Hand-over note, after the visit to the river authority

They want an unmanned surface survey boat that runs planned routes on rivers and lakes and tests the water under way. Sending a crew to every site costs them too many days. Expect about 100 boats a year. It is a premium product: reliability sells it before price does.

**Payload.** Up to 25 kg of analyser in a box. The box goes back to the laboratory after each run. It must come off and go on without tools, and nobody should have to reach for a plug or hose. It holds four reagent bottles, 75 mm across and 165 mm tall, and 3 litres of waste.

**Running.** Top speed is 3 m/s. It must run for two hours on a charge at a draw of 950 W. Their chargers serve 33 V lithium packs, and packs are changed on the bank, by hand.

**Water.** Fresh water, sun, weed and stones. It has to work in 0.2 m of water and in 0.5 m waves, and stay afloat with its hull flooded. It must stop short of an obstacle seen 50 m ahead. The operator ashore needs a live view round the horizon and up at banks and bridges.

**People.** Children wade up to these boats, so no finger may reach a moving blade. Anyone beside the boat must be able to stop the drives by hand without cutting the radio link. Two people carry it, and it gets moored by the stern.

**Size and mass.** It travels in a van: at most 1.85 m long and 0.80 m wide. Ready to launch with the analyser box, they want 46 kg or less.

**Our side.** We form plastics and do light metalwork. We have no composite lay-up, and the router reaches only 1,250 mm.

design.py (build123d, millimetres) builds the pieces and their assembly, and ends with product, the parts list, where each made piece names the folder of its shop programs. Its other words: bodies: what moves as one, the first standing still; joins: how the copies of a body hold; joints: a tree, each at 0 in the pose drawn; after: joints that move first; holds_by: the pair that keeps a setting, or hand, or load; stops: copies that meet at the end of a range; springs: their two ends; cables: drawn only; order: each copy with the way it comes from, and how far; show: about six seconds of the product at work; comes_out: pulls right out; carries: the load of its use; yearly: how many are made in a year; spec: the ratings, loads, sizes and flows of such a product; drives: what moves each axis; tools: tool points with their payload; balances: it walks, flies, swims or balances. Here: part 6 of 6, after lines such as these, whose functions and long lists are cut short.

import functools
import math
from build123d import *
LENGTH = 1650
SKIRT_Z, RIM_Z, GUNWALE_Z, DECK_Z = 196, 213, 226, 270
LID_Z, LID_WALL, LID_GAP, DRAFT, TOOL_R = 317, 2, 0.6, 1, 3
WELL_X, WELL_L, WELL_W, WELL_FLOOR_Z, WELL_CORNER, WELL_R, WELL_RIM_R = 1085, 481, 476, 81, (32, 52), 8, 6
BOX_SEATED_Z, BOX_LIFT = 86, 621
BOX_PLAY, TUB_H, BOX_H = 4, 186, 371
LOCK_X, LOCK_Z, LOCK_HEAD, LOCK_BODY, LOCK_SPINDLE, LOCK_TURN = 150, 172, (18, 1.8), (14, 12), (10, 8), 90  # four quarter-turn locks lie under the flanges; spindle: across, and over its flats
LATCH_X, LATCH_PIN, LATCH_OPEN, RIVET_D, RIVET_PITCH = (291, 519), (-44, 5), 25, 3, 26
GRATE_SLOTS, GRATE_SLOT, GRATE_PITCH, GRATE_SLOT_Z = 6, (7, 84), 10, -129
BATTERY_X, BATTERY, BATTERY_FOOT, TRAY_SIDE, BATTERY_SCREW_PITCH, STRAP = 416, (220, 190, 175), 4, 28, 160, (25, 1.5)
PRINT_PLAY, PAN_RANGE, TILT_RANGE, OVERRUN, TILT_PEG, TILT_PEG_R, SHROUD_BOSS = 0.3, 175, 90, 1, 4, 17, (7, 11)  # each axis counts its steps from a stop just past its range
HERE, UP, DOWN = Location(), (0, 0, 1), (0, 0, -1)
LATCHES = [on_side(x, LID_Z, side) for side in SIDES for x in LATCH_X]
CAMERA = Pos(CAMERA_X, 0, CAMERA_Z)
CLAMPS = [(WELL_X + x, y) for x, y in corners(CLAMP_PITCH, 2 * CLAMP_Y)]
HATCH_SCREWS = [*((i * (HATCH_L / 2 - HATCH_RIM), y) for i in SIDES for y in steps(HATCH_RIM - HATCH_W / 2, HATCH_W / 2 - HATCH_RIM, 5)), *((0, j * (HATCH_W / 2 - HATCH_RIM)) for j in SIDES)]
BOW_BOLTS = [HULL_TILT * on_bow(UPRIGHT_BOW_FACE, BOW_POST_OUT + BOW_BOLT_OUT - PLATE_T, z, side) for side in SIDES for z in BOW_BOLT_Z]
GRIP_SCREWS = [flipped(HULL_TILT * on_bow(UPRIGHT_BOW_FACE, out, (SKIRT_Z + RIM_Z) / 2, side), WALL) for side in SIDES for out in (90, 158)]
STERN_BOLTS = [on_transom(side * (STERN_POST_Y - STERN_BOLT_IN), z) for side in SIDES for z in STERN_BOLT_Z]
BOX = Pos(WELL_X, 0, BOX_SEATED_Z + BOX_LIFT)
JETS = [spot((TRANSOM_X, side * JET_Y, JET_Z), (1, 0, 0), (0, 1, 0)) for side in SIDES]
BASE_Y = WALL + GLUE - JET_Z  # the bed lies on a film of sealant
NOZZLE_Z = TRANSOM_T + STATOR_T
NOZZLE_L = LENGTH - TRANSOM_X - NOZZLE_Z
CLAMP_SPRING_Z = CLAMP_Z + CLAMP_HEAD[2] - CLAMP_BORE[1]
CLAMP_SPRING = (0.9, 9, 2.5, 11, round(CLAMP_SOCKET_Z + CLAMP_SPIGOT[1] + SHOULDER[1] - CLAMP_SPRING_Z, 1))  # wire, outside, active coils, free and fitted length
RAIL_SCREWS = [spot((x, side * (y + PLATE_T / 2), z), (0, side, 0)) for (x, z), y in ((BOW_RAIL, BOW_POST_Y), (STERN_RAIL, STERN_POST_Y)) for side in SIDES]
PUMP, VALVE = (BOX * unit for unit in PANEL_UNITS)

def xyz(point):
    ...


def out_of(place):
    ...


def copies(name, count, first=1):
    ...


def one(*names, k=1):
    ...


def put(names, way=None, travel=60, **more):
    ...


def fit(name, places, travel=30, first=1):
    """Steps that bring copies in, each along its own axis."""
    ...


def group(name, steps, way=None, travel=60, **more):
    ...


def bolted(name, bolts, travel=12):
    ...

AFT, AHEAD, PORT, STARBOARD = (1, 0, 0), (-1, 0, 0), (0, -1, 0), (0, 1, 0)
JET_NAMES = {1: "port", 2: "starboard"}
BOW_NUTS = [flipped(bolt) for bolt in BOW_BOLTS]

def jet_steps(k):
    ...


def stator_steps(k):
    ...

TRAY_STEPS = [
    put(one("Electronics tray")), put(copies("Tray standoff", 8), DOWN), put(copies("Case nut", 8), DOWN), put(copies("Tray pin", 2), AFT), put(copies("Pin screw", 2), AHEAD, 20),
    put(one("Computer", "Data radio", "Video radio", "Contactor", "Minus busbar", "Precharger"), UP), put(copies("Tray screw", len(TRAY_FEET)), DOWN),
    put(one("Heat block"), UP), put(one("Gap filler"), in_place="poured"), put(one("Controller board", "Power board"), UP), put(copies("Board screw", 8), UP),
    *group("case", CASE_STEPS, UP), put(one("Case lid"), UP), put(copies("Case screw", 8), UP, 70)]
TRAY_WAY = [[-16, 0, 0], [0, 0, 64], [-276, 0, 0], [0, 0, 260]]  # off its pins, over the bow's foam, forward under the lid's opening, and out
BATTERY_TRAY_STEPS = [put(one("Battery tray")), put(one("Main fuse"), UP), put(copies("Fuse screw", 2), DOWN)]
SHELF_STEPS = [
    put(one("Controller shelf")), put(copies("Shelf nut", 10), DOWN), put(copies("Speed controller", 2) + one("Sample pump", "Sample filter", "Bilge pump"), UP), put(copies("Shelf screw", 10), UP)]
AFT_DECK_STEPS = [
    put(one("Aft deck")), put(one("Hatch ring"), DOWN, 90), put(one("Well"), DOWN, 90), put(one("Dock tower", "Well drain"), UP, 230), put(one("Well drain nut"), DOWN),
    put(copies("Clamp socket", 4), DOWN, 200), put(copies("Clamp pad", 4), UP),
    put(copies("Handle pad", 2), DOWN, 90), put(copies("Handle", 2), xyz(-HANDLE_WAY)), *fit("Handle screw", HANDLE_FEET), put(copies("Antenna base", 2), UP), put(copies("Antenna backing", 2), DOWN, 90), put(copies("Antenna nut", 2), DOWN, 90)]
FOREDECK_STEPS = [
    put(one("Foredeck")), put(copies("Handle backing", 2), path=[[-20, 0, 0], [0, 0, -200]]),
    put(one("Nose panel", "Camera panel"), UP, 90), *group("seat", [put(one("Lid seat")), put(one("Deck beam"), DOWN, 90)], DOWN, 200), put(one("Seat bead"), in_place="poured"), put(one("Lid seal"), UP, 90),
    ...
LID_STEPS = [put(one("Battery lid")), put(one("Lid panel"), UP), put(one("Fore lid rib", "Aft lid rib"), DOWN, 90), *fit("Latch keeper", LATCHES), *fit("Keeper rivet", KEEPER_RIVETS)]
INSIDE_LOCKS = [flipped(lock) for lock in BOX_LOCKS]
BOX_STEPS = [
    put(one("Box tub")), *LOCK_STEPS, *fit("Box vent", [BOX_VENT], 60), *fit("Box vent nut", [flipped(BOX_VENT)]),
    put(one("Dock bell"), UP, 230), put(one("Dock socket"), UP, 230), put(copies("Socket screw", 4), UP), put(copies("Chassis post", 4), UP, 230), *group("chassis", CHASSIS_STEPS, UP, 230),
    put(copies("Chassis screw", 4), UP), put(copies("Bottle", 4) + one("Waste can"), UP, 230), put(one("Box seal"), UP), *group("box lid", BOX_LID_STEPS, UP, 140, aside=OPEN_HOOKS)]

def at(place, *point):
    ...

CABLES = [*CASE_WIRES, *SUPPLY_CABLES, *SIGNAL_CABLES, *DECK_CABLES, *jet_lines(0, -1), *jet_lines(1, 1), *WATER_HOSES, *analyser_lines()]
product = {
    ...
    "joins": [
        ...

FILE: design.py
        *(["Foredeck-1", copy, "glue"] for copy in one("Bow bead", "Bow grip", "Nose panel", "Camera panel", "Seat bead", "Port fender", "Starboard fender", "Port light", "Starboard light")),
        *(["Foredeck-1", copy, "snap"] for copy in copies("Grommet", 2)), ["Chassis-1", "Panel grommet-1", "snap"],
        *(["Lid seat-1", copy, "glue"] for copy in one("Seat bead", "Lid seal", "Deck beam")), *(["Battery lid-1", copy, "glue"] for copy in one("Lid panel", "Fore lid rib", "Aft lid rib")),
        *([f"{side} light-1", copy, "glue"] for side, colour in (("Port", "Red"), ("Starboard", "Green")) for copy in one(f"{colour} lens", f"{side} light plug")),
        *([f"Antenna sleeve-{k}", f"Antenna rod-{k}", "glue"] for k in (1, 2)),
        ["Battery strap-1", "Battery-1", "tie"], ["Battery strap-1", "Battery tray-1", "tie"],
        *([f"Jet stator-{k}", f"Tail bush-{k}", "press"] for k in JET_NAMES),
        *([f"Spider-{k}", f"{hub}-{k}", "press"] for k in JET_NAMES for hub in ("Motor hub", "Shaft hub")),
        *([f"Bearing housing-{(k + 1) // 2}", f"Lip seal-{k}", "press"] for k in range(1, 5)),
        *([sheet, copy, "press"] for sheet, names in (("Controller shelf-1", copies("Shelf nut", 10)), ("Electronics tray-1", copies("Case nut", 8) + copies("Tray standoff", 8)),
                                                      ("Chassis-1", copies("Rack nut", 4) + copies("Chassis standoff", 4))) for copy in names),
        ["Gimbal cup-1", "Pan bearing outer-1", "glue"], ["Turntable-1", "Pan bearing inner-1", "glue"], ["Gimbal cheek-1", "Tilt bush-1", "press"],
        ["Turntable-1", "Stepper shaft-1", "glue"], ["Camera head-1", "Stepper shaft-2", "glue"],
        *(["Box tub-1", copy, "glue"] for copy in ("Box seal-1", "Dock bell-1", *copies("Chassis post", 4))), *(["Box lid-1", copy, "glue"] for copy in copies("Lid lug", 4)),
        *([copy, "Chassis-1", "rests"] for copy in copies("Bottle", 4) + one("Waste can")),
    ],
    "joints": [
        *({"name": f"{side} jet", "type": "hinge", "on": "boat", "moves": f"{side} impeller", "at": xyz(JETS[k - 1].position), "axis": AHEAD} for k, side in JET_NAMES.items()),
        {"name": "pan", "type": "hinge", "on": "boat", "moves": "turntable", "at": xyz(CAMERA.position), "axis": UP, "range": [-PAN_RANGE, PAN_RANGE]},
        {"name": "tilt", "type": "hinge", "on": "turntable", "moves": "camera", "at": xyz(CAMERA.position), "axis": STARBOARD, "range": [0, TILT_RANGE]},
        # A latch's wing turns a cam that draws its hook down on the keeper, past centre; only the hasp's swing off the keeper is a joint here
        *({"name": f"latch {k}", "type": "hinge", "on": "boat", "moves": f"hasp {k}", "at": xyz((latch * Pos(0, *LATCH_PIN)).position), "axis": out_of(latch * Rot(0, 90, 0)), "range": [0, LATCH_OPEN],
           "holds_by": one("Latch base", "Latch hasp", k=k)} for k, latch in enumerate(LATCHES, 1)),
        {"name": "lid", "type": "slide", "on": "boat", "moves": "lid", "at": [BATTERY_X, 0, LID_Z], "axis": UP, "range": [0, 100], "comes_out": True, "holds_by": "hand", "after": {f"latch {k}": LATCH_OPEN for k in range(1, 5)}},
        # A clamp sinks 1 into its groove as it comes across; only its turn is a joint here
        *({"name": f"clamp {k}", "type": "hinge", "on": "boat", "moves": f"clamp {k}", "at": [x, y, DECK_Z], "axis": UP, "holds_by": one("Box clamp", "Clamp pad", k=k)} for k, (x, y) in enumerate(CLAMPS, 1)),
        {"name": "box lift", "type": "slide", "on": "boat", "moves": "box", "at": xyz(BOX.position), "axis": UP, "range": [-BOX_LIFT, 0], "comes_out": True, "holds_by": "posed"},
        *({"name": f"lock {k}", "type": "hinge", "on": "box", "moves": f"lock {k}", "at": xyz(lock.position), "axis": out_of(lock), "range": [0, LOCK_TURN], "holds_by": one("Lock body", "Lock spindle", k=k)}
          for k, lock in enumerate(INSIDE_LOCKS, 1)),
        {"name": "box lid", "type": "slide", "on": "box", "moves": "box lid", "at": xyz(at(BOX, 0, 0, TUB_H)), "axis": UP, "range": [0, 160], "comes_out": True, "holds_by": "hand",
         "after": {f"lock {k}": LOCK_TURN for k in range(1, 5)}},
        {"name": "analyser pump", "type": "hinge", "on": "box", "moves": "pump rotor", "at": xyz(PUMP.position), "axis": AHEAD},
    ],
    "stops": [{"joint": "box lift", "at": -BOX_LIFT, "between": ["Box tub-1", "Clamp pad-1"]}],
    "springs": [{"copy": f"Clamp spring-{k}", "from": [f"clamp {k}", [x, y, CLAMP_SPRING_Z]], "to": ["boat", [x, y, CLAMP_SPRING_Z + CLAMP_SPRING[-1]]]} for k, (x, y) in enumerate(CLAMPS, 1)],
    # At 6000 rpm an impeller of 52 pitch passes 9 l/s, which leaves the nozzle at 8 m/s: 45 N a jet at the top speed of 3 m/s, for 0.65 Nm and 475 W from the battery.
    "drives": [
        *({"joint": f"{side} jet", "by": one("Motor stator", "Motor rotor", k=k), "rated": 0.8, "peak": 1.2, "speed": 36000} for k, side in JET_NAMES.items()),
        {"joint": "pan", "by": one("Stepper", "Stepper shaft"), "rated": 0.03, "peak": 0.034, "speed": 60},
        {"joint": "tilt", "by": one("Stepper", "Stepper shaft", k=2), "rated": 0.03, "peak": 0.034, "speed": 30},
        {"joint": "analyser pump", "by": one("Pump housing", "Pump rotor"), "rated": 0.3, "peak": 0.5, "speed": 360},
    ],
    "tools": [{"on": "Aft deck-1", "at": [WELL_X, 0, DECK_Z], "payload_kg": 25}],
    "balances": True,  # it swims
    "carries": [{"on": copies("Clamp pad", 4), "newtons": 250}],
    # Supply rails. 33 V, 30 A at top speed and 60 A at most: battery (its plug is the main switch), 60 A fuse, contactor, two speed controllers, three phases to each motor (no brake; speed from back-EMF).
    # From the contactor's live stud, 33 V 5 A to the power board, which gives 24 V 3 A (analyser; dead until the box's socket bridges the dock's presence pole to ground), 12 V 3 A (radios, computer,
    # and through that the cameras) and 12 V 3 A (controller board, with radar, lights, steppers, sample pump, bilge pump and contactor coil; it makes its own 5 V for the two bilge probes and 3.3 V).
    # The controller board sends pulses to the speed controllers, meets computer, radar, analyser and the battery's gauge (volts, amps, charge, temperature) on CAN, and switches its loads by MOSFETs.
    # Both boards are varnished, and lie in a watertight case; their leads leave it by three plugs, for tray, deck and hull. Every core has a pole, and the power board's feed and return have two each.
    # The bilge pump runs on the probes' call, and by the clock for the well.
    # The coil's 12 V pass through the precharger, which first charges the speed controllers through its resistor, and only then lets the contactor close.
    # The deck switch lies in series with both, ahead of the coil's diode: it stops the drives and leaves the radios on.
    # Cable ties, ring terminals, the small plugs and hose clips are not drawn
    "cables": CABLES,
    "order": [
        put(one("Hull")), *jet_steps(1), *jet_steps(2), put(one("Transom"), AFT), put(copies("Transom knee", 2), UP, 230), put(one("Transom bead"), in_place="poured"),
        put(copies("Intake sleeve", 12), DOWN), put(copies("Intake screw", 12), DOWN), put(copies("Grate", 2), DOWN), put(copies("Grate screw", 8), DOWN),
        *stator_steps(1), *stator_steps(2), put(copies("Nozzle", 2), AFT), put(copies("Nozzle screw", 8), AFT), put(copies("Anode", 2), AFT), put(copies("Anode screw", 4), AFT),
        put(one("Drain socket") + copies("Outlet", 4) + copies("Vent", 2), AFT), put(one("Drain nut") + copies("Outlet nut", 4) + copies("Vent nut", 2), AHEAD, 24), put(one("Drain plug"), AFT),
        put(one("Port stern post", "Starboard stern post"), AFT), *bolted("Stern", STERN_BOLTS, 30),
        put(copies("Post bed", 2), in_place="poured"), put(one("Port bow post", "Starboard bow post"), AHEAD, 140), *fit("Bow screw", BOW_BOLTS), *fit("Bow backing", BOW_NUTS[::2], 14), *fit("Bow nut", BOW_NUTS, 12),
        put(one("Port keel foam", "Starboard keel foam"), in_place="poured"), put(one("Fore frame", "Mid frame", "Floor frame"), UP, 230), put(one("Fore keelson", "Aft keelson"), UP, 280),
        put(copies("Stringer", 2), path=[[580, 0, 0], [0, 0, 160]]), put(one("Aft frame"), UP, 230), put(copies("Tunnel bead", 2), in_place="poured"),
        put(copies("Bearer", 2), path=[[-270, 0, 0], [0, 0, 160]]), put(copies("Rivet nut", 10), UP),
        put(copies("Bow foam", 2) + copies("Well foam", 2) + copies("Stern foam", 2), UP, 200), put(copies("Bilge probe", 2) + one("Strum"), UP, 270),
        put(one("Inlet backing"), UP, 270), put(one("Sample inlet"), DOWN), put(one("Inlet nut"), UP, 270), put(["Hose tail-3"], UP, 270), put(one("Strainer"), DOWN), put(copies("Strainer screw", 2), DOWN),
        put(copies("Buffer", 2), UP, 140), put(copies("Tray grommet", 2), AHEAD, 20), put(copies("Frame bead", 2) + one("Floor bead"), in_place="poured"),
        *group("deck", [*AFT_DECK_STEPS, *group("foredeck", FOREDECK_STEPS, AHEAD, 80), put(copies("Handle screw", 2, 3), path=[[-40, 0, 0], [0, 0, -280]])], UP, 260),
        put(one("Bow bead"), in_place="poured"), put(one("Stern bead"), in_place="poured"), *(put(copies(name, 4), UP) for name in ("Box clamp", "Clamp spring", "Clamp screw")),

        put(one("Dock plug"), UP, 220), put(copies("Plug screw", 4), UP), *group("shelf", SHELF_STEPS, UP, 140), put(copies("Bearer screw", 4), UP), put(copies("Phase plug", 2), UP, 110), put(one("Bow grip"), UP, 160),
        *(put(one(name, k=k), path=[xyz(30 * Plane(screw).z_dir), [170, 0, 50], [0, 0, 200]]) for name in ("Grip washer", "Grip screw") for k, screw in enumerate(GRIP_SCREWS, 1)),
        put(one("Port fender"), PORT, 150), put(one("Starboard fender"), STARBOARD, 150), put(one("Bow rail", "Stern rail"), UP), *fit("Rail screw", RAIL_SCREWS),
        *group("tray", TRAY_STEPS, path=TRAY_WAY), put(copies("Buffer washer", 2), UP, 250), put(copies("Buffer screw", 2), UP, 250), put(copies("Case plug", 3), path=[[-14, 0, 0], [0, 0, 60], [-40, 0, 0], [0, 0, 180]]),
        *group("battery tray", BATTERY_TRAY_STEPS, UP, 260), put(copies("Battery tray screw", 4), UP, 260), put(one("Battery"), UP, 260), put(one("Battery strap"), in_place="tied"),
        *group("lid", LID_STEPS, UP, 90, aside={copy: [round(20 * v, 2) for v in out_of(latch)] for copy, latch in zip(copies("Latch hasp", 4), LATCHES)}),
        put(one("Hatch rim", "Hatch gasket"), UP), put(one("Hatch"), UP), put(copies("Hatch screw", len(HATCH_SCREWS)), UP),
        *(put(one("Antenna sleeve", "Antenna rod", k=k), UP) for k in (1, 2)), *group("box", BOX_STEPS, UP, 200),
    ],
    "show": [
        {"move": {"box lift": -BOX_LIFT}, "seconds": 1.5},
        {"move": {f"clamp {k}": 90 for k in range(1, 5)}, "seconds": 0.5},
        {"move": {"port jet": 1440, "starboard jet": 1440, "pan": -90, "tilt": 45, "analyser pump": 360}, "seconds": 1.5, "steady": True},
        {"move": {"port jet": 4320, "starboard jet": 2520, "pan": 90, "tilt": 0, "analyser pump": 1080}, "seconds": 3, "steady": True},
    ],
    "spec": {"grams": 46000, "size": [LENGTH, None, None], "volts": 33, "watts": 950, "run_hours": 2,
             "flows": [{"of": "water", "bar": 0.5, "in": xyz(at(jet, 0, BASE_Y + 4, GRATE_SLOT_Z)), "out": xyz(at(jet, 0, 0, NOZZLE_Z + NOZZLE_L - 3)), "bore": 6} for jet in JETS]},
}
